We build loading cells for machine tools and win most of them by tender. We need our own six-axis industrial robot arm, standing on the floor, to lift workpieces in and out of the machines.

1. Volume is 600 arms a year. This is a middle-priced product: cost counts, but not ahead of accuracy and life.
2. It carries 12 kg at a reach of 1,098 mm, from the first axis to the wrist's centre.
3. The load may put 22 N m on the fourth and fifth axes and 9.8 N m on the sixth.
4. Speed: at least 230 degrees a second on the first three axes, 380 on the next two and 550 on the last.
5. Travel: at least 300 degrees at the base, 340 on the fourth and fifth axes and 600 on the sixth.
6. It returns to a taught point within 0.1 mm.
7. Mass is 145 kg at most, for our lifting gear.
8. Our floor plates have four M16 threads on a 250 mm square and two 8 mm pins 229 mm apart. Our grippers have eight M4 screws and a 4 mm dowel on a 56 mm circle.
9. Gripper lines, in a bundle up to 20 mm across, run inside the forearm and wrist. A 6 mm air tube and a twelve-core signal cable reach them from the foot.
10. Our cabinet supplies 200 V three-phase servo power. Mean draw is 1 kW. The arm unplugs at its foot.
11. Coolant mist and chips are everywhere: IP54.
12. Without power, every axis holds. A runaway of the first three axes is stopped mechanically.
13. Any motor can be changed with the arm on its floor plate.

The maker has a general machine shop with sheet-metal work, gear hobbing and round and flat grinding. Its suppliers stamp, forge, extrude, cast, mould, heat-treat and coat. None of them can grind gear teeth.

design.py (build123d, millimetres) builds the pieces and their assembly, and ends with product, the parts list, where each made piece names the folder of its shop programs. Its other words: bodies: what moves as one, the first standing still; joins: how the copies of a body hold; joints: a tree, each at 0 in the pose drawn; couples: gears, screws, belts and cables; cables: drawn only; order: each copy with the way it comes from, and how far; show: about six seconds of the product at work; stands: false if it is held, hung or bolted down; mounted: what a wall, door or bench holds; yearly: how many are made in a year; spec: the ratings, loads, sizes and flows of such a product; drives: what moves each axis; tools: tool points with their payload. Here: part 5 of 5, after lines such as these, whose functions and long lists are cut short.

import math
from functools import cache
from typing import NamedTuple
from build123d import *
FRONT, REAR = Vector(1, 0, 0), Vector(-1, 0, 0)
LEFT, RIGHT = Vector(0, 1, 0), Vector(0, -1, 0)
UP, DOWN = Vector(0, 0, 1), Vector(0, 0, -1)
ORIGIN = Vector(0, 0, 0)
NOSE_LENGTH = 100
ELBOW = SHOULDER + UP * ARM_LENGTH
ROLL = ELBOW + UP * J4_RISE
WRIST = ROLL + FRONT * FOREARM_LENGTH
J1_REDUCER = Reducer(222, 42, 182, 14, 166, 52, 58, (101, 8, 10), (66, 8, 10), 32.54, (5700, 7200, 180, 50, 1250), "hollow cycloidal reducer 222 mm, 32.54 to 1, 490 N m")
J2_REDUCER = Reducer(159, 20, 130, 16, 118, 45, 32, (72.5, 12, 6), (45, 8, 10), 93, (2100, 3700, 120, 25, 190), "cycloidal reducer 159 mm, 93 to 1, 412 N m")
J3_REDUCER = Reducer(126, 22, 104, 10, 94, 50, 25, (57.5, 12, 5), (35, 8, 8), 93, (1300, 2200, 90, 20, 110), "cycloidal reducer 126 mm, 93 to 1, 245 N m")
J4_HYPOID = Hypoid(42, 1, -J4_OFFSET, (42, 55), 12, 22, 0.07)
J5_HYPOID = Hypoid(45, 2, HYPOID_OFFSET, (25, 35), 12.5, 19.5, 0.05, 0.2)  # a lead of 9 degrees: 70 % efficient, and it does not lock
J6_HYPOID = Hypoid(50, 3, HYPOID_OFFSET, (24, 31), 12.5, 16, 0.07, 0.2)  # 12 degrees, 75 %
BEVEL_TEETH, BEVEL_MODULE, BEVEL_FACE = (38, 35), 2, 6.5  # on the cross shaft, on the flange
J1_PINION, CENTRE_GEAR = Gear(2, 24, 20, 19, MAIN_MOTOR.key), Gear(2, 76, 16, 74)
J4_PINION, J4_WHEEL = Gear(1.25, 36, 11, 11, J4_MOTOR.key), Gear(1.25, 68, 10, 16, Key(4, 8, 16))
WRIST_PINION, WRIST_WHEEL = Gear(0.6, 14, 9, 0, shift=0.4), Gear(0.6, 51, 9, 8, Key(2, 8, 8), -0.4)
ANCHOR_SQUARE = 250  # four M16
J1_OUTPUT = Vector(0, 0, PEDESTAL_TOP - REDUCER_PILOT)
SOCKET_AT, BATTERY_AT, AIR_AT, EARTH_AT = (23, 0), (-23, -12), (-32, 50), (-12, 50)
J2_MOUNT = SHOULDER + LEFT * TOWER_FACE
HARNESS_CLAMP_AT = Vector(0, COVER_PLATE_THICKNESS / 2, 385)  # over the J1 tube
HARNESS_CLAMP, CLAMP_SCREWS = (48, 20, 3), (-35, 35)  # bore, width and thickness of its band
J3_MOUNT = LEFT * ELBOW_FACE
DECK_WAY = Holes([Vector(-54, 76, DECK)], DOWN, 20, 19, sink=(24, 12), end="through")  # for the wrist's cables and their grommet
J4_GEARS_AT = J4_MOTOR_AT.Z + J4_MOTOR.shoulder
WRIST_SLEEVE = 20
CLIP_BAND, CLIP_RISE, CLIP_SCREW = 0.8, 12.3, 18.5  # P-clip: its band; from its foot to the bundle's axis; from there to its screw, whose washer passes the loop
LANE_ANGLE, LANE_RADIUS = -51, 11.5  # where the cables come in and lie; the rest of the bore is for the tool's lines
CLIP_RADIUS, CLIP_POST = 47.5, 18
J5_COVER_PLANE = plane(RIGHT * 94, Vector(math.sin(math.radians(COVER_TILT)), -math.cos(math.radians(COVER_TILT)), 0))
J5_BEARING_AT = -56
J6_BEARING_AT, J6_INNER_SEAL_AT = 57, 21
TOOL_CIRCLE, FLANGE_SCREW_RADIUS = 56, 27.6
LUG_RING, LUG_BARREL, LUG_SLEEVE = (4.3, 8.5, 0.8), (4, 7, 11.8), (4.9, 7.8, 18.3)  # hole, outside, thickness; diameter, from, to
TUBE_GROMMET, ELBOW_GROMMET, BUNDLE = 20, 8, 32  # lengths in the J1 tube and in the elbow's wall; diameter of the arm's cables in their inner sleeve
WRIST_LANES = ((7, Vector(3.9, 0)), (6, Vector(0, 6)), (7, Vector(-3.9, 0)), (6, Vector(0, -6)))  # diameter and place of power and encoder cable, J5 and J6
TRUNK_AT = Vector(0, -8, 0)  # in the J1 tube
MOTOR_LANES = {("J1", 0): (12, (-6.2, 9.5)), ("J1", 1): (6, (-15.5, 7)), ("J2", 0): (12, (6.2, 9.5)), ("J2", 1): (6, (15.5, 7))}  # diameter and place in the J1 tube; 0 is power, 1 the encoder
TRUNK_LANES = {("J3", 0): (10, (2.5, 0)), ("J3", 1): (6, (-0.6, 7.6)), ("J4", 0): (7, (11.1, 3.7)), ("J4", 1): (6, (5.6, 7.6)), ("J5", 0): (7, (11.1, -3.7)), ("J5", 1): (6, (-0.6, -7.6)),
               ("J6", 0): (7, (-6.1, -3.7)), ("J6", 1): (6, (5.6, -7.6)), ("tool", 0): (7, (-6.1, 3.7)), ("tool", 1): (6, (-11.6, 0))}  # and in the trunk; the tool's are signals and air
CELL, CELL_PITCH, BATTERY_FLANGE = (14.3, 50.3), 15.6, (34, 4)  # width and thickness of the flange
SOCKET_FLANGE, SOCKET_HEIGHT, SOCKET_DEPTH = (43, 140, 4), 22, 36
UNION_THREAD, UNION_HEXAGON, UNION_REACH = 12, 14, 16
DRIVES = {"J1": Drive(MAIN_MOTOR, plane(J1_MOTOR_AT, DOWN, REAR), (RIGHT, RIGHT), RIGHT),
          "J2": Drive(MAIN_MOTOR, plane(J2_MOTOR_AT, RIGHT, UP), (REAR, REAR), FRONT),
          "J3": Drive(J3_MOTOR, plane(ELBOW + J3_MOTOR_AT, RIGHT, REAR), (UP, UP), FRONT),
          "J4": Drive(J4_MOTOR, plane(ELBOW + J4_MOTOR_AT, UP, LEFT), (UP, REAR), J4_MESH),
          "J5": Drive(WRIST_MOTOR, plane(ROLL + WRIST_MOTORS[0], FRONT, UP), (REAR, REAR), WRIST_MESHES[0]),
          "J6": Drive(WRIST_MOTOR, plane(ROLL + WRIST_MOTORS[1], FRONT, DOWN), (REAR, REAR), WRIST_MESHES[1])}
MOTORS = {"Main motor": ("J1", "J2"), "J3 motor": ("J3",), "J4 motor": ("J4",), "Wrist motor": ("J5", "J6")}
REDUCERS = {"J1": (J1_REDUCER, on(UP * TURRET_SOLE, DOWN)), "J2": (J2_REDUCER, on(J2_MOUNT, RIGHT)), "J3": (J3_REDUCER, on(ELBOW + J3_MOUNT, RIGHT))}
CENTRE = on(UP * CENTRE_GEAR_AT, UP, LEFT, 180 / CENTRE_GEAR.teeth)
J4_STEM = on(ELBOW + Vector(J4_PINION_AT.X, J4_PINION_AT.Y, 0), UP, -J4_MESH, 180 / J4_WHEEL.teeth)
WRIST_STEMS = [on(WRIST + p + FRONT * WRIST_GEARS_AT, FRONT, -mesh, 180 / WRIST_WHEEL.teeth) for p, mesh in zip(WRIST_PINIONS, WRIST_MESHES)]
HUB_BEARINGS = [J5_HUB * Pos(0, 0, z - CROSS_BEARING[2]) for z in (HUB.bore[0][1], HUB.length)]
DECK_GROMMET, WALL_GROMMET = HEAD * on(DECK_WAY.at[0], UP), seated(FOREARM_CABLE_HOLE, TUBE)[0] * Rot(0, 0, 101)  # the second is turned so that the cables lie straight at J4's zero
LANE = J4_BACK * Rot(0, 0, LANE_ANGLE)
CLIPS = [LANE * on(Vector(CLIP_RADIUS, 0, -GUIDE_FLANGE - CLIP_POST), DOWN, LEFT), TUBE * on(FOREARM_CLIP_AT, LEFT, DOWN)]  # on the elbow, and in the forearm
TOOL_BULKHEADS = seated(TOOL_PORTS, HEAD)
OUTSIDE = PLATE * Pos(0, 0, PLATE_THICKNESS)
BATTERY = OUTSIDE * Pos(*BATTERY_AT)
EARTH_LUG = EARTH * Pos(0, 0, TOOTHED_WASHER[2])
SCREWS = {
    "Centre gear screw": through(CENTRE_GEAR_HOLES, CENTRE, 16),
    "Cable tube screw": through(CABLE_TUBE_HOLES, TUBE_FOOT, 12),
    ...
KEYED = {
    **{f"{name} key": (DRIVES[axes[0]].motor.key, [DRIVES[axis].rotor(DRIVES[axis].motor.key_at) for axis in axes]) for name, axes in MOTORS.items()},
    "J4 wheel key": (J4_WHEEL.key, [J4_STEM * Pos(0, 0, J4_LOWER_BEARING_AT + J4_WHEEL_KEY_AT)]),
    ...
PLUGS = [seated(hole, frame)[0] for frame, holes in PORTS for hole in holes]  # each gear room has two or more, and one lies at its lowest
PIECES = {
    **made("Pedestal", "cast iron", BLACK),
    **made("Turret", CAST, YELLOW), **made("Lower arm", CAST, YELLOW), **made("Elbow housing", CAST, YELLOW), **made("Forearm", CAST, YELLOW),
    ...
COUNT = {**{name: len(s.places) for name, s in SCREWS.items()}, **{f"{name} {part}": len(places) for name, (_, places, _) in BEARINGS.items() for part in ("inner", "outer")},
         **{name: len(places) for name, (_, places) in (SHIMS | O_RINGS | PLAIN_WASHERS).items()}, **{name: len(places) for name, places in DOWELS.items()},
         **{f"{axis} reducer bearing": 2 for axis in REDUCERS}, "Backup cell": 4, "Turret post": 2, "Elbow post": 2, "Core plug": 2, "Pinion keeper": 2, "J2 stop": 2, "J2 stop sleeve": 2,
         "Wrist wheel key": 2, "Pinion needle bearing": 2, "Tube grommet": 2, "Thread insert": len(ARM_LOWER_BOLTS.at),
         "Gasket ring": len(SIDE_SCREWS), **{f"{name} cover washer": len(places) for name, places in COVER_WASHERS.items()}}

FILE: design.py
def every(*names):
    """The copies of these pieces; a name that ends in its number is that one copy."""
    return [copy for name in names for copy in ([name] if name.rpartition("-")[2].isdigit() else [f"{name}-{k + 1}" for k in range(COUNT.get(name, 1))])]


def motor_copies(axis, *parts):
    name = next(name for name, axes in MOTORS.items() if axis in axes)
    k = MOTORS[name].index(axis)
    return [f"{name} {part}-{n}" for part in parts for n in ((2 * k + 1, 2 * k + 2) if part in ("bearing", "plug") else (k + 1,))]


def plugs(*numbers):
    return [f"Taper plug-{k}" for k in numbers]


def clip(k):
    return [f"Clip {part}-{k}" for part in ("band", "liner", "washer", "screw")]


def standing(axis):
    return motor_copies(axis, "stator", "bearing", "seal", "brake", "encoder", "encoder board", "plug")


def reducer_case(axis):
    return every(f"{axis} reducer case", f"{axis} reducer bearing", f"{axis} reducer seal")


def wrist_rings(k):
    return [f"Wrist pinion bearing inner-{4 * k - n}" for n in (3, 2, 1, 0)]


def wrist_stem(k):
    return every(f"J{4 + k} hypoid pinion", f"Wrist wheel-{k}", f"Wrist spacer-{k}", f"Wrist wheel key-{k}", f"Wrist washer-{k}", f"Wrist wheel screw-{k}", f"Pinion nut-{k}", *wrist_rings(k))


BODIES = {
    "base": ["Pedestal-1"],
    "turret": every("Turret", *reducer_case("J1"), *reducer_case("J2"), *standing("J1"), *standing("J2"), "J1 case O-ring", "J2 case O-ring", "Main motor O-ring", *plugs(1, 3),
                    "Centre gear bearing outer", "J1 tube seal", "J1 boot", "J1 case screw", "J1 stop", "J1 stop screw", "J1 motor screw", "J2 case screw", "J2 case washer", "J2 motor screw", "J1 case dowel", "J2 case dowel",
                    "Harness clamp saddle", "Harness clamp cap", "Harness bush", "Harness clamp screw",
                    "Cover plate", "Cable box", "Cable box screw", "Turret post", "Turret cover", "Turret cover washer", "Turret cover screw"),
    "arm": every("Lower arm", "Thread insert", "J2 reducer carrier", "J3 reducer carrier", "J2 carrier O-ring", "J3 carrier O-ring", "J2 carrier screw", "J3 carrier screw",
                 "J2 carrier dowel", "J3 carrier dowel", "J2 stop", "J2 stop sleeve", "J3 stop", "J3 stop sleeve", "Core plug", *plugs(4, 5), "Cable guard", "Guard screw"),
    "elbow": every("Elbow housing", *reducer_case("J3"), *standing("J3"), *standing("J4"), "J3 case O-ring", "J3 motor O-ring", "J4 motor O-ring", "J3 case screw", "J3 case washer", "J3 motor screw",
                   "J4 gear case", "Dowel-1", "Dowel-2", "Gear case screw", "J4 motor screw", "J4 pinion bearing outer", "J4 tail bearing outer", "J4 front bearing outer",
                   "J4 rear bearing outer", "J4 front seal", "J4 rear seal", "J4 cap", "J4 cap O-ring", "J4 cap screw", "J4 tail shim", *plugs(6, 7, 8, 9), "Elbow bracket", "Bracket screw",
                   "Elbow post", "Elbow cover", "Elbow cover washer", "Elbow cover screw", "Tool socket", "Air union-2", "Elbow grommet", "Deck grommet", "J3 case dowel",
                   "J4 cable guide", "Guide screw", "Clip post", *clip(1)),
    "forearm": every("Forearm", "J4 shaft", "J4 shaft screw", "J4 ring gear", "J4 ring key", "J4 ring shim", "J4 shaft dowel", "J4 shaft nut", "J4 front bearing inner", "J4 rear bearing inner",
                     *standing("J5"), *standing("J6"), "Wrist motor screw", "Wrist motor O-ring", "Forearm grommet", "Forearm cover", "Forearm cover screw", "Wrist beam", "Dowel-3", "Dowel-4",
                     "Beam inner screw", "Beam outer screw", "Beam corner screw", "Wrist pinion bearing outer", "Pinion needle bearing", "Pinion keeper", *plugs(10, 11, 12), "Forearm gasket", "Gasket ring",
                     "J5 bearing outer", "J5 seal ring", "J5 seal", "Seal ring screw", "J5 cover", "J5 cover O-ring", "J5 cover screw", *clip(2)),
    "wrist": every("Wrist housing", "J5 hub", "Hub screw", "J5 bearing inner", "J5 ring gear", "J5 ring shim", "J5 ring screw", "Needle bearing", "Cross shaft bearing outer",
                   "Hub dowel", "J5 ring dowel", "J6 nose", "Nose screw", "J6 backing ring", "J6 bearing outer", "J6 outer seal", "J6 inner seal", *plugs(13, 14)),
    "flange": every("Tool flange", "J6 bevel gear", "J6 bevel shim", "Flange screw", "J6 bearing inner"),
    "centre gear": every("J1 reducer input", "Centre gear", "Centre gear screw", "Centre gear bearing inner"),
    "J1 rotor": every(*motor_copies("J1", "rotor", "key"), "J1 pinion", "J1 washer", "J1 end screw"),
    "J2 rotor": every(*motor_copies("J2", "rotor", "key"), "J2 reducer input", "J2 end screw"),
    "J3 rotor": every(*motor_copies("J3", "rotor", "key"), "J3 reducer input", "J3 end screw"),
    "J4 rotor": every(*motor_copies("J4", "rotor", "key"), "J4 pinion", "J4 washer", "J4 end screw"),
    "J5 rotor": every(*motor_copies("J5", "rotor", "key"), "Wrist pinion-1", "Wrist end screw-1"),
    "J6 rotor": every(*motor_copies("J6", "rotor", "key"), "Wrist pinion-2", "Wrist end screw-2"),
    "J4 pinion shaft": every("J4 hypoid pinion", "J4 wheel", "J4 wheel key", "J4 wheel shim", "J4 pinion bearing inner", "J4 tail bearing inner"),
    "J5 pinion shaft": wrist_stem(1),
    "J6 pinion shaft": wrist_stem(2),
    "cross shaft": every("Cross shaft", "Bevel key", "Cross shaft bearing inner", "Cross shaft shim", "Hub spacer", "Bevel driver", "J6 hypoid wheel", "Cross shaft nut"),
}
PRESSED = {
    "Pedestal-1": every("J1 stop pin"), "J1 stop pin-1": every("J1 stop sleeve"), "Cable tube-1": every("Tube grommet"),
    "Turret-1": every("J1 tube seal", "J1 boot"), "J1 reducer input-1": every("Centre gear bearing inner"),
    **{f"{axis} reducer {part}-1": every(f"{axis} {part} dowel") for axis in REDUCERS for part in ("case", "carrier")},
    "Lower arm-1": every("J2 stop", "J3 stop"), **{pin: [sleeve] for pin, sleeve in zip(every("J2 stop", "J3 stop"), every("J2 stop sleeve", "J3 stop sleeve"))},
    "Elbow housing-1": every("J4 front bearing outer", "J4 front seal", "Elbow grommet", "Deck grommet"), "J4 gear case-1": ["Dowel-1", "Dowel-2"],
    "J4 hypoid pinion-1": every("J4 pinion bearing inner", "J4 tail bearing inner", "J4 wheel"), "J4 cap-1": every("J4 rear bearing outer", "J4 rear seal"),
    "J4 shaft-1": every("J4 shaft dowel"), "Forearm-1": ["Dowel-3", "Dowel-4"], "J5 hypoid pinion-1": wrist_rings(1), "J6 hypoid pinion-1": wrist_rings(2),
    "J5 seal ring-1": every("J5 seal"), "J5 hub-1": every("Hub dowel", "J5 ring dowel"), "Cross shaft-1": every("Cross shaft bearing inner", "Bevel driver"),
    "Wrist beam-1": every("Pinion needle bearing"), "J5 ring gear-1": every("Needle bearing", "J5 bearing inner"), "Wrist housing-1": every("J6 inner seal"), "J6 nose-1": every("J6 outer seal"),
}
SNAPPED = {"Lower arm-1": every("Core plug"), "Forearm-1": every("Forearm grommet")}
# The keepers are set to the preload, and held there by threadlocker; retaining compound takes the play out of the J6 spline
LOCKED = {"Wrist beam-1": every("Pinion keeper"), "Cross shaft-1": every("J6 hypoid wheel")}
CLAMPED = {"Harness clamp saddle-1": every("Harness bush")}


def hinge(name, base, moves, at, axis, *ends):
    return {"name": name, "type": "hinge", "on": base, "moves": moves, "at": list(at), "axis": list(axis), **({"range": list(ends)} if ends else {})}


def couple(follows, drive, ratio, wheel, driver, **more):
    return {"follows": follows, "drive": drive, "ratio": ratio, "between": every(wheel, driver), **more}


CARRIERS = {"J1": "turret", "J2": "turret", "J3": "elbow", "J4": "elbow", "J5": "forearm", "J6": "forearm"}
# The ranges are the controller's. J1, J2 and J3 have a hard stop just beyond them; the wrist's are held by the controller alone.
# The controller narrows J3 by J2, so that the wrist keeps off turret and floor.
JOINTS = [
    hinge("J1", "base", "turret", J1_OUTPUT, UP, -170, 170), hinge("J2", "turret", "arm", J2_MOUNT, LEFT, -90, 160),
    hinge("J3", "arm", "elbow", ELBOW + J3_MOUNT, RIGHT, -90, 180), hinge("J4", "elbow", "forearm", ROLL, FRONT, -190, 190),
    hinge("J5", "forearm", "wrist", WRIST + LEFT * J5_BEARING_AT, RIGHT, -190, 190), hinge("J6", "wrist", "flange", WRIST + FRONT * J6_BEARING_AT, FRONT, -360, 360),
    *[hinge(f"{axis} rotor", CARRIERS[axis], f"{axis} rotor", drive.frame.origin, drive.frame.z_dir) for axis, drive in DRIVES.items()],
    hinge("centre gear", "turret", "centre gear", CENTRE.position, DOWN),
    hinge("J4 pinion shaft", "elbow", "J4 pinion shaft", J4_STEM.position + UP * J4_GEARS_AT, UP),
    *[hinge(f"{axis} pinion shaft", "forearm", f"{axis} pinion shaft", stem.position, FRONT) for axis, stem in zip(MOTORS["Wrist motor"], WRIST_STEMS)],
    hinge("cross shaft", "wrist", "cross shaft", HUB_BEARINGS[0].position, RIGHT),
]
COUPLES = [
    couple("centre gear", "J1", J1_REDUCER.ratio, "J1 reducer input", "J1 reducer carrier", unit=True),
    couple("J1 rotor", "centre gear", -CENTRE_GEAR.teeth / J1_PINION.teeth, "J1 pinion", "Centre gear"),
    couple("J2 rotor", "J2", -J2_REDUCER.ratio, "J2 reducer input", "J2 reducer carrier", unit=True),
    couple("J3 rotor", "J3", -J3_REDUCER.ratio, "J3 reducer input", "J3 reducer carrier", unit=True),
    couple("J4 pinion shaft", "J4", -J4_HYPOID.ratio, "J4 hypoid pinion", "J4 ring gear"),
    couple("J4 rotor", "J4 pinion shaft", -J4_WHEEL.teeth / J4_PINION.teeth, "J4 pinion", "J4 wheel"),
    couple("J5 pinion shaft", "J5", -J5_HYPOID.ratio, "J5 hypoid pinion", "J5 ring gear"),
    couple("J5 rotor", "J5 pinion shaft", -WRIST_WHEEL.teeth / WRIST_PINION.teeth, "Wrist pinion-1", "Wrist wheel-1"),
    couple("cross shaft", "J6", -BEVEL_TEETH[1] / BEVEL_TEETH[0], "Bevel driver", "J6 bevel gear"),
    couple("J6 pinion shaft", "cross shaft", J6_HYPOID.ratio, "J6 hypoid pinion", "J6 hypoid wheel"),  # it turns with J5 as well, by the same ratio
    couple("J6 rotor", "J6 pinion shaft", -WRIST_WHEEL.teeth / WRIST_PINION.teeth, "Wrist pinion-2", "Wrist wheel-2"),
]
# rated and peak N m, degrees a second: the reducers limit J1 and J2, the motors the rated torque of J3 and J4, reducer and gears their peaks.
# J5 bears its own moment and, through the cross shaft, 38/35 of that on J6: 33 N m at the wrist's allowed loads.
# Its motor gives 0.8 N m x 82 x 0.67 = 44 N m; that of J6 0.8 N m x 56 x 0.70 = 31 N m
RATINGS = {"J1": (490, 1225, 260), "J2": (412, 1029, 280), "J3": (220, 612, 315), "J4": (50, 120, 430), "J5": (35, 70, 430), "J6": (18, 30, 630)}


def put(names, way=None, travel=0, path=None):
    copies = every(*[names] if isinstance(names, str) else names) if names[0] != "@" else [names]
    return {"put": copies, **({"path": [list(move) for move in path]} if path else {"from": list(way), "travel": travel} if way else {})}


def axis_of(place, way=UP):
    return (place * Pos(way)).position - place.position


def drive_in(name, deep=0, which=None):
    """A step that drives screws home from where their heads point."""
    chosen = [k for k in range(COUNT[name]) if which is None or k + 1 in which]
    return put([f"{name}-{k + 1}" for k in chosen], axis_of(SCREWS[name].places[chosen[0]]), SCREWS[name].length + deep + 2)


def key_in(name, k=1):
    return put(f"{name}-{k}", axis_of(KEYED[name][1][k - 1], FRONT), 8)


def bearing_in(name, way, travel, k=1):
    return put([f"{name} outer-{k}", f"{name} inner-{k}"], way, travel)


def plugs_in(*numbers):
    return [put(plugs(k), axis_of(PLUGS[k - 1]), 15) for k in numbers]


def clip_in(k, **way):
    return [put(clip(k)[:2], **way), put(clip(k)[2], **way), drive_in("Clip screw", 0, [k])]


def group(name, *steps):
    return {"group": name, "steps": list(steps)}


def motor_group(axis, *on_shaft):
    """The motor with its O-ring and key, and what its end screw holds on the shaft."""
    way, (key,), (o_ring,) = DRIVES[axis].frame.z_dir, motor_copies(axis, "key"), motor_copies(axis, "O-ring")
    return group(f"{axis} motor", put(standing(axis) + motor_copies(axis, "rotor")), put(o_ring, way, 50),
                 key_in(key[:-2], int(key[-1])), *[put(name, way, 50) for name in on_shaft])


def reducer_group(axis, *more):
    way = axis_of(REDUCERS[axis][1])
    return group(f"{axis} reducer", put(every(*reducer_case(axis), f"{axis} reducer carrier", *["J1 reducer input"] * (axis == "J1"))),
                 put(f"{axis} case O-ring", -way, 20), put(f"{axis} carrier O-ring", way, 10), put(f"{axis} case dowel", -way, 25), put(f"{axis} carrier dowel", way, 10), *more)


def pinion_steps(k):
    bearings = [bearing_in("Wrist pinion bearing", REAR, 65, 4 * k - n) for n in range(4)]
    return [group(f"pinion {k}", put(f"J{4 + k} hypoid pinion"), *bearings, put(f"Pinion nut-{k}", REAR, 25), put(f"Wrist spacer-{k}", REAR, 25), key_in("Wrist wheel key", k)),
            put(f"Pinion needle bearing-{k}", REAR, 110), put(f"@pinion {k}", REAR, 140), put(f"Pinion keeper-{k}", REAR, 30), put(f"Wrist wheel-{k}", REAR, 20),
            put(f"Wrist washer-{k}", REAR, 10), drive_in("Wrist wheel screw", 6, [k])]


SIDE_ENTRIES = [[REAR * 43, inward * 2, RIGHT * 90] for inward in (DOWN, UP)]  # a wrist motor backs out of its wall and leaves by the side
# Screws go in with threadlocker, and faces that close a gear room without an O-ring with flange sealant; neither is drawn
ORDER = [
    group("connector plate", put("Connector plate"), put("Robot socket", REAR, 30), drive_in("Socket screw"), put("Battery case", REAR, 60), drive_in("Holder screw"), put("Backup cell", REAR, 60),
          put("Battery lid", REAR, 10), drive_in("Battery screw"), put("Air union-1", REAR, 20),
          put("Earth washer", FRONT, 5), put(["Earth lug", "Earth lug sleeve"], FRONT, 8), drive_in("Earth screw")),
    group("cable tube", put("Cable tube"), put("Cable tube O-ring", UP, 130), put("Tube grommet-1", DOWN, 25)),
    reducer_group("J1", put("Centre gear", UP, 40), drive_in("Centre gear screw", 7), bearing_in("Centre gear bearing", UP, 15),
                  put("Grease way O-ring", DOWN, 10), put("@cable tube", DOWN, 140), drive_in("Cable tube screw")),
    group("waist", put("Turret"), put("J1 tube seal", DOWN, 80), put("J1 stop", DOWN, 15), drive_in("J1 stop screw"),
          put("@J1 reducer", DOWN, 100), drive_in("J1 case screw", 11)),
    group("base", put("Pedestal"), put("J1 stop pin", UP, 45), put("J1 stop sleeve", UP, 25), put("@waist", UP, 60), drive_in("J1 carrier screw", 200)),
    put("@base"), put("@connector plate", REAR, 60), drive_in("Plate screw"), *plugs_in(1, 2, 3),
    put("Tube grommet-2", UP, 40), put("J1 boot", UP, 40),
    reducer_group("J2"), reducer_group("J3"),
    group("arm", put("Lower arm"), put("Thread insert", LEFT, 45), put("Core plug", LEFT, 15), *plugs_in(4, 5), put(["J2 stop", "J3 stop"], LEFT, 55), put(["J2 stop sleeve", "J3 stop sleeve"], LEFT, 25),
          put("@J2 reducer", LEFT, 40), drive_in("J2 carrier screw", 11), put("@J3 reducer", LEFT, 40), drive_in("J3 carrier screw", 9)),
    put("@arm", RIGHT, 40), put("J2 case washer", LEFT, 35), drive_in("J2 case screw", 30),
    put("Cover plate", LEFT, 30), put("Turret post", LEFT, 15),
    put("Harness bush", RIGHT, 30), put("Harness clamp saddle", LEFT, 30), put("Harness clamp cap", RIGHT, 30), drive_in("Harness clamp screw"),
    put("Cable box", path=[RIGHT * 10, REAR * 200]), drive_in("Cable box screw"),
    motor_group("J1", "J1 pinion", "J1 washer", "J1 end screw"), put("@J1 motor", UP, 70), drive_in("J1 motor screw"),
    motor_group("J2", "J2 reducer input", "J2 end screw"), put("@J2 motor", LEFT, 110), drive_in("J2 motor screw"),
    group("elbow", put("Elbow housing"), put("Elbow bracket", RIGHT, 20), drive_in("Bracket screw"), bearing_in("J4 front bearing", FRONT, 40), put("J4 front seal", FRONT, 30), *plugs_in(6, 7, 8),
          put("Elbow grommet", RIGHT, 30), put("Deck grommet", DOWN, 15), put(["Tool socket", "Air union-2"], REAR, 20)),
    put("@elbow", LEFT, 30), put("J3 case washer", LEFT, 30), drive_in("J3 case screw", 30),
    group("J4 pinion shaft", put("J4 hypoid pinion"), bearing_in("J4 pinion bearing", UP, 50), key_in("J4 wheel key"), put("J4 wheel", DOWN, 30),
          put("J4 wheel shim", DOWN, 20), bearing_in("J4 tail bearing", DOWN, 15)),
    put("@J4 pinion shaft", DOWN, 100),
    group("gear case", put("J4 gear case"), put(["Dowel-1", "Dowel-2"], UP, 10), put("J4 tail shim", UP, 30), *plugs_in(9)), put("@gear case", DOWN, 40), drive_in("Gear case screw", 7),
    motor_group("J4", "J4 pinion", "J4 washer", "J4 end screw"), put("@J4 motor", DOWN, 40), drive_in("J4 motor screw", 100),
    put("Elbow post", LEFT, 15), motor_group("J3", "J3 reducer input", "J3 end screw"), put("@J3 motor", LEFT, 90), drive_in("J3 motor screw"),
    group("ring gear", put("J5 ring gear"), put("Needle bearing", RIGHT, 15), put("J5 ring shim", LEFT, 10), bearing_in("J5 bearing", LEFT, 15)),
    group("beam", put("Wrist beam"), *pinion_steps(1), *pinion_steps(2), put("@ring gear", LEFT, 35),
          put("J5 seal ring", LEFT, 15), drive_in("Seal ring screw", 4), put("J5 seal", LEFT, 15), *plugs_in(10, 11, 12)),
    group("cross shaft", put("Cross shaft"), key_in("Bevel key"), put("Bevel driver", RIGHT, 70), put("Cross shaft shim-1", RIGHT, 60), bearing_in("Cross shaft bearing", RIGHT, 60)),
    group("hub", put("J5 hub"), put("Hub dowel", LEFT, 10), put("J5 ring dowel", RIGHT, 10), put("@cross shaft", LEFT, 70), put("Hub spacer", RIGHT, 50),
          bearing_in("Cross shaft bearing", RIGHT, 45, 2), put("Cross shaft shim-2", RIGHT, 35)),
    group("nose", put("J6 nose"), bearing_in("J6 bearing", REAR, 15), put("J6 backing ring", REAR, 10), put("J6 bevel shim", REAR, 10), put("J6 bevel gear", REAR, 15), put("Tool flange", FRONT, 40),
          drive_in("Flange screw", 8), put("J6 outer seal", FRONT, 20)),
    group("wrist", put("Wrist housing"), *plugs_in(13, 14), put("J6 inner seal", FRONT, 50), put("@hub", RIGHT, 20), drive_in("Hub screw", 5), put("@nose", FRONT, 50), drive_in("Nose screw", 4)),
    *[motor_group(axis, f"Wrist pinion-{k}", f"Wrist end screw-{k}") for k, axis in enumerate(MOTORS["Wrist motor"], 1)],
    group("J4 shaft", put("J4 shaft"), put("J4 shaft dowel", FRONT, 10)),
    group("forearm", put("Forearm"), put("Forearm grommet", path=[LEFT * 30, FRONT * 260]), put("@J4 shaft", REAR, 20), drive_in("J4 shaft screw", 7), put(["Dowel-3", "Dowel-4"], FRONT, 10),
          put("@J5 motor", path=SIDE_ENTRIES[0]), put("@J6 motor", path=SIDE_ENTRIES[1]), drive_in("Wrist motor screw", 7),
          put("@beam", FRONT, 30), drive_in("Beam inner screw", 4), drive_in("Beam outer screw"), put("Beam corner screw", path=[REAR * 47, RIGHT * 40]),
          put("@wrist", LEFT, 80), drive_in("J5 ring screw", 20), put("J6 hypoid wheel", RIGHT, 40), put("Cross shaft nut", RIGHT, 15),
          group("J5 cover", put("J5 cover"), put("J5 cover O-ring", -J5_COVER_PLANE.z_dir, 10)), put("@J5 cover", J5_COVER_PLANE.z_dir, 15), drive_in("J5 cover screw", 7)),
    put("@forearm", FRONT, 130), put("J4 ring shim-1", REAR, 70), put("J4 ring key", path=[LEFT * 5, REAR * 70]),
    put("J4 ring gear", REAR, 80), put("J4 ring shim-2", REAR, 40),
    group("J4 cap", put("J4 cap"), bearing_in("J4 rear bearing", REAR, 35), put("J4 cap O-ring", FRONT, 25)), put("@J4 cap", REAR, 45), drive_in("J4 cap screw", 4),
    put("J4 ring shim-3", REAR, 30), put("J4 shaft nut", REAR, 30), put("J4 rear seal", REAR, 15),
    put("J4 cable guide", REAR, 140), drive_in("Guide screw"), put("Clip post", REAR, 15), *clip_in(1, way=REAR, travel=20), *clip_in(2, path=[LEFT * 30, FRONT * 70]),
    put("Cable guard", RIGHT, 30), drive_in("Guard screw"),
    put("Forearm gasket", RIGHT, 30), put("Gasket ring", RIGHT, 10), put("Forearm cover", RIGHT, 30), drive_in("Forearm cover screw", 7),
    put("Turret cover", LEFT, 190), put("Turret cover washer", LEFT, 5), drive_in("Turret cover screw"),
    put("Elbow cover", LEFT, 150), put("Elbow cover washer", LEFT, 5), drive_in("Elbow cover screw"),
]


def course(*corners):
    """Points and directions along a path of (body, point, radius); a corner without a radius is run through."""
    corners = [(body, Vector(p), r[0] if r else 0) for body, p, *r in corners]
    ways = [(b[1] - a[1]).normalized() for a, b in zip(corners, corners[1:])]
    points = []
    for (body, p, r), u, v in zip(corners, [ways[0], *ways], [*ways, ways[-1]]):
        reach = r * math.tan(math.radians(u.get_angle(v)) / 2)
        points += [(body, p - u * reach, u), (body, p + v * reach, v)] if r else [(body, p, (u + v).normalized())]
    return points


def beside(points, offset, twist=()):
    """A lane that keeps its place in a bundle. The bundle turns a little about itself at each of the points in `twist`."""
    lane, last = [], points[0][2]
    for body, p, way in points:
        offset -= (last + way) * (offset.dot(way) / (1 + last.dot(way)))
        offset = offset.rotate(Axis(ORIGIN, way), TWIST * (p in twist))
        lane.append((body, p + offset, way))
        last = way
    return lane


def before(points, offset):
    """A lane that ends at this offset."""
    return beside(points[::-1], offset)[::-1]


def cable(d, points, finish="black rubber"):
    return {"d": d, "finish": finish, "through": [[body, [round(v, 2) for v in p], [round(v, 3) for v in way]] for body, p, way in points]}


def in_elbow(x, y, z):
    return ELBOW + Vector(x, y, z)


def bends(body, d, *corners):
    """Corners of a cable, bent to more than three diameters."""
    return [(body, p, 3 * d + 1) for p in corners]


SLEEVE, CUFF = 50, 55
TWIST = 14  # at three points of the lower loop, so that the bundle lies flat under the guard
LOWER_LOOP = [("turret", (-44, -130, 340)), ("turret", (-31, -170, 316)), ("turret", (-22, -184, 262)), ("turret", (14, -190, 240)), ("turret", (73, -192, 282)),
              ("arm", (140, -182, 425)), ("arm", (153, -178, 566))]
UPPER_LOOP = [("arm", (171, -188, 742)), ("arm", (177, -191, 780)), ("arm", (190, -198, 845)), ("elbow", (278, -198, 957)), ("elbow", (300, -160, 977)), ("elbow", (276, -104, 942))]
SOCKET_BACK = (OUTSIDE * Pos(*SOCKET_AT, -SOCKET_DEPTH)).position
BASE_LOOP = course(("base", SOCKET_BACK + UP * 20), ("base", (89, 58, 135), 51), ("base", (89, 58, 31), 51), ("base", (0, 0, 31), 51), ("base", (0, 0, 83)))[:-1]
TRUNK = course(("turret", TRUNK_AT + UP * 400), ("turret", TRUNK_AT + UP * 445, 30), ("turret", (-62, -14, 445), 30), ("turret", (-62, -14, 398), 33), ("turret", (-49, -88, 338), 31), *LOWER_LOOP,
               ("arm", (150, -173, 609)), ("arm", (150, -173, 663)), *UPPER_LOOP, ("elbow", in_elbow(83, -58, 56)), ("elbow", in_elbow(85, -38, 66)))[1:-1]
LOWER_SLEEVE, UPPER_SLEEVE = [[point for point in TRUNK if any(point[1] == Vector(p) for _, p in loop)] for loop in (LOWER_LOOP, UPPER_LOOP)]
CLAMP_FOOT = HARNESS_CLAMP_AT.Z - HARNESS_CLAMP[1] / 2
REAR_GRIP, FRONT_GRIP = ((place * Pos(0, 0, CLIP_RISE)).position for place in CLIPS)
OUTWARD = axis_of(LANE, FRONT)
J4_LANE = REAR_GRIP - OUTWARD * (CLIP_RADIUS - LANE_RADIUS)
HEAD_LEAD = course(("elbow", DECK_GROMMET.position), ("elbow", DECK_GROMMET.position + UP * 36, 26), ("elbow", REAR_GRIP + OUTWARD * 35, 26), ("elbow", REAR_GRIP + OUTWARD * 9), ("elbow", REAR_GRIP - OUTWARD * 8))
J4_TWIST = course(HEAD_LEAD[-1][:2], ("elbow", J4_LANE, 27), ("elbow", J4_LANE + FRONT * 40))[1:]
U_TURN = [FRONT_GRIP + Vector(36, 0, 0), FRONT_GRIP + Vector(36, 10, -50), FRONT_GRIP + Vector(-45, 10, -50)]  # past the clip the cables turn back along the floor
FOREARM_RUN = course(("forearm", FRONT_GRIP + REAR * 9), ("forearm", FRONT_GRIP + FRONT * 9), *[("forearm", p, 25) for p in (*U_TURN, WALL_GROMMET.position + LEFT * 38)], ("forearm", WALL_GROMMET.position))

def from_base(offset):
    """From the socket round the loop in the pedestal, to a place in the J1 tube."""
    (body, p, _), *lane = before(BASE_LOOP, offset)
    spread = p - BASE_LOOP[0][1]
    return [(body, BASE_LOOP[0][1] + Vector(0, 0.9 * spread.Y, 1.5 * spread.Z), FRONT), *lane]


def to_turret(axis, k, height, *corners):
    """A line that leaves the J1 tube's bundle at a height."""
    d, place = MOTOR_LANES[axis, k]
    offset = Vector(*place)
    return cable(d, from_base(offset) + course(("turret", offset + UP * CLAMP_FOOT), *bends("turret", d, offset + UP * height, *corners), ("turret", DRIVES[axis].lead(k))))


def to_elbow(line, turn, corners, end, way, start=None):
    """A line of the trunk. It leaves the bundle at y = turn inside the elbow, and comes to its end along `way`."""
    d, place = TRUNK_LANES[line]
    offset = Vector(*place)
    rise = course(("base", start), *bends("base", d, TRUNK_AT + offset + UP * start.Z), ("base", TRUNK_AT + offset + UP * 400))[:-1] if start else from_base(TRUNK_AT + offset)
    lane = beside(TRUNK, offset, [p for _, p, _ in LOWER_SLEEVE[-3:]])
    (_, p, heading), (*corners, run_in) = lane[-1], corners
    path = [p + heading * ((turn - p.Y) / heading.Y), *[in_elbow(*corner) for corner in corners], end - way * run_in]
    return rise + [("turret", TRUNK_AT + offset + UP * CLAMP_FOOT, UP)] + lane + course(("elbow", p), *bends("elbow", d, *path), ("elbow", end))[1:]


def to_plug(axis, k, *line):
    return cable(TRUNK_LANES[axis, k][0], to_elbow((axis, k), *line, DRIVES[axis].lead(k), -DRIVES[axis].outlets[k]))


def to_bulkhead(k, *line, start=None):
    return cable(TRUNK_LANES["tool", k][0], to_elbow(("tool", k), *line, bulkhead_end(TOOL_BULKHEADS[k]), REAR, start))


def to_wrist(axis, k, past, *line):
    """Up through the deck, along the back of the head, through the J4 guide and both clips, back to the partition, and `past` the plug's lane before it turns to it."""
    d, place = WRIST_LANES[2 * MOTORS["Wrist motor"].index(axis) + k]
    loop, run, end = beside(HEAD_LEAD + J4_TWIST, axis_of(DECK_GROMMET, place)), before(FOREARM_RUN, axis_of(WALL_GROMMET, place)), DRIVES[axis].lead(k)
    tail = course(run[-1][:2], *bends("forearm", d, run[-1][1] + RIGHT * (run[-1][1].Y - end.Y + past), end + REAR * 14), ("forearm", end))
    return cable(d, to_elbow((axis, k), *line, loop[0][1], UP) + loop[1:] + run + tail[1:])


def bulkhead_end(place):
    return (place * Pos(0, 0, -UNION_REACH)).position


def battery_lead(side, finish):
    start, end = BATTERY_BACK + LEFT * side, SOCKET_BACK + Vector(0, side, -24)
    return cable(2, course(("base", start), ("base", start + FRONT * 20, 15), ("base", end + FRONT * 35, 15), ("base", end)), finish)


def earth_lead():
    start, end = (EARTH_LUG * Pos(LUG_BARREL[2], 0, LUG_BARREL[0] / 2)).position, SOCKET_BACK + DOWN * 38
    bend = start + UP * 18
    return cable(3.6, course(("base", start), *bends("base", 3.6, bend, Vector(end.X + 18, bend.Y, bend.Z), end + FRONT * 18), ("base", end)), "#6fb52c plastic")


BATTERY_BACK = (BATTERY * Pos(0, 0, BATTERY_FLANGE[1] - CELL[1] - 3)).position
# The cabinet is left out, with the breaker and the fuses of all rails. They enter by the robot socket, and its stop chain cuts the amplifiers and the brake rail.
# Motor power: the six-axis amplifier, 200 V three-phase. Peak current, cores and cable: J1, J2 40 A, 2.5 mm2, 12 mm; J3 20 A, 1 mm2, 10 mm; J4, J5, J6 9 A, 0.5 mm2, 7 mm.
# Brakes: the amplifier's brake outputs, 90 V DC, 0.3 A each at most, on a pair in each motor's power cable. They close without power.
# Encoders: the amplifier's feedback inputs, 5 V, 0.3 A each, one shielded 6 mm cable a motor. The four cells give them 6 V, 1 mA by a pair in the same cables.
# Tool: the cabinet's 24 V, 1.5 A and its inputs and outputs, twelve cores to the socket in the elbow housing's back; air to the union above it.
# Socket: nine phases on its 40 A pins; nine phases and twelve brake wires on the 10 A pins; 24 encoder wires and the tool's twelve on the 4 A pins.
# Earth: a core of each power cable to the socket's frame, and a wire from there to a lug on the connector plate.
# Twist: all is torsion cable, greased, and lies loose between two grips, whichever body carries its points as drawn.
#   J1: from the socket's clamp round the loop in the pedestal and up the tube to the harness clamp on the turret, 600 or more: 285 degrees a metre, of 360 allowed.
#   J4: bare, from the clip behind the head over the guide's bell to the clip in the forearm, 330, of which 280 are straight: 680 degrees a metre at most.
#   The wrist's four are therefore robot cable for 450 degrees on half a metre.
CABLES = [
    to_turret("J1", 0, 446, DRIVES["J1"].lead(0) + RIGHT * 48),
    to_turret("J1", 1, 405, (-48, 8, 460), DRIVES["J1"].lead(1) + RIGHT * 75),
    to_turret("J2", 0, 525, DRIVES["J2"].lead(0) + REAR * 80),
    to_turret("J2", 1, 470, (75, 22, 470), DRIVES["J2"].lead(1) + REAR * 55),
    to_plug("J3", 0, -32, [(16, -35, 70), (-46, -45, 65), 23]),
    to_plug("J3", 1, -53, [(69, -45, 50), (-23, 25, 50), 15]),
    to_plug("J4", 0, -49, [(40, 7, 34), (40, 47, 41), 19]),
    to_plug("J4", 1, -52, [(59, -28, 38), (46, -3, -35), 21]),
    to_wrist("J5", 0, -8, -20, [(33, -18, 43), (-44, -36, 72), 43]),
    to_wrist("J5", 1, 1, -26, [(-48, -24, 74), (-65, 17, 53), 35]),
    to_wrist("J6", 0, 7, -38, [(40, -27, 75), (-66, -32, 75), 30]),
    to_wrist("J6", 1, -9, -22, [(-49, -40, 59), (-28, 18, 35), 16]),
    to_bulkhead(0, -43, [(1, -39, 60), (-32, -45, 58), 8]),
    to_bulkhead(1, -39, [(-13, -45, 76), 3], start=bulkhead_end(OUTSIDE * Pos(*AIR_AT))),
    battery_lead(1.5, "red plastic"),
    battery_lead(-1.5, "black plastic"),
    earth_lead(),
    cable(SLEEVE, LOWER_SLEEVE),
    cable(SLEEVE, UPPER_SLEEVE),
    cable(BUNDLE, TRUNK[-2:]),
    cable(WRIST_SLEEVE, [("elbow", DECK_GROMMET.position + UP * DECK_WAY.sink[1], UP), *HEAD_LEAD[1:]]),
    cable(WRIST_SLEEVE, FOREARM_RUN[:2]),
    *[cable(CUFF, [(body, p + way * step, way) for step in steps], "#f2e600 plastic") for (body, p, way), steps in ((UPPER_SLEEVE[0], (-20, 3)), (UPPER_SLEEVE[-1], (-3, 14)))],
]

product = {
    "name": "Six-axis industrial robot arm",
    "yearly": 600,
    "pieces": PIECES,
    "bodies": BODIES,
    "joins": [[copy, seat, join] for join, seats in (("press", PRESSED), ("snap", SNAPPED), ("glue", LOCKED), ("clamp", CLAMPED)) for seat, copies in seats.items() for copy in copies],
    "joints": JOINTS,
    "couples": COUPLES,
    "drives": [{"joint": axis, "by": motor_copies(axis, "stator", "rotor"), "rated": rated, "peak": peak, "speed": speed, "brake": True, **({"with": "J5"} if axis == "J6" else {})}
               for axis, (rated, peak, speed) in RATINGS.items()],
    "tools": [{"on": "Tool flange-1", "at": list(WRIST + FRONT * NOSE_LENGTH), "payload_kg": 12}],
    "cables": CABLES,
    "order": ORDER,
    "show": [{"move": {"J1": -60, "J2": 45, "J3": -10, "J5": -35}, "seconds": 1.3},
             {"move": {"J2": 58, "J3": -5, "J5": -27, "J6": 90}, "seconds": 0.6},
             {"move": {"J1": 10, "J2": -20, "J3": -20, "J4": 100, "J5": 60, "J6": 0}, "seconds": 1.3},
             {"move": {"J1": 115, "J2": 50, "J3": 55, "J4": -95, "J5": 80, "J6": -280}, "seconds": 1.6},
             {"move": dict.fromkeys(RATINGS, 0), "seconds": 1.4}],
    "stands": False,
    "mounted": ["Pedestal-1"],
    "spec": {"grams": 130000, "volts": 200, "watts": 1000, "ip": 54, "mates": [["Pedestal-1", f"holes {ANCHOR_SQUARE}"], ["Tool flange-1", f"PCD {TOOL_CIRCLE}"]],
             "loads": [{"joint": axis, "newton_metres": moment} for axis, moment in (("J4", 22), ("J5", 22), ("J6", 9.8))]},  # the wrist's allowed moments
}
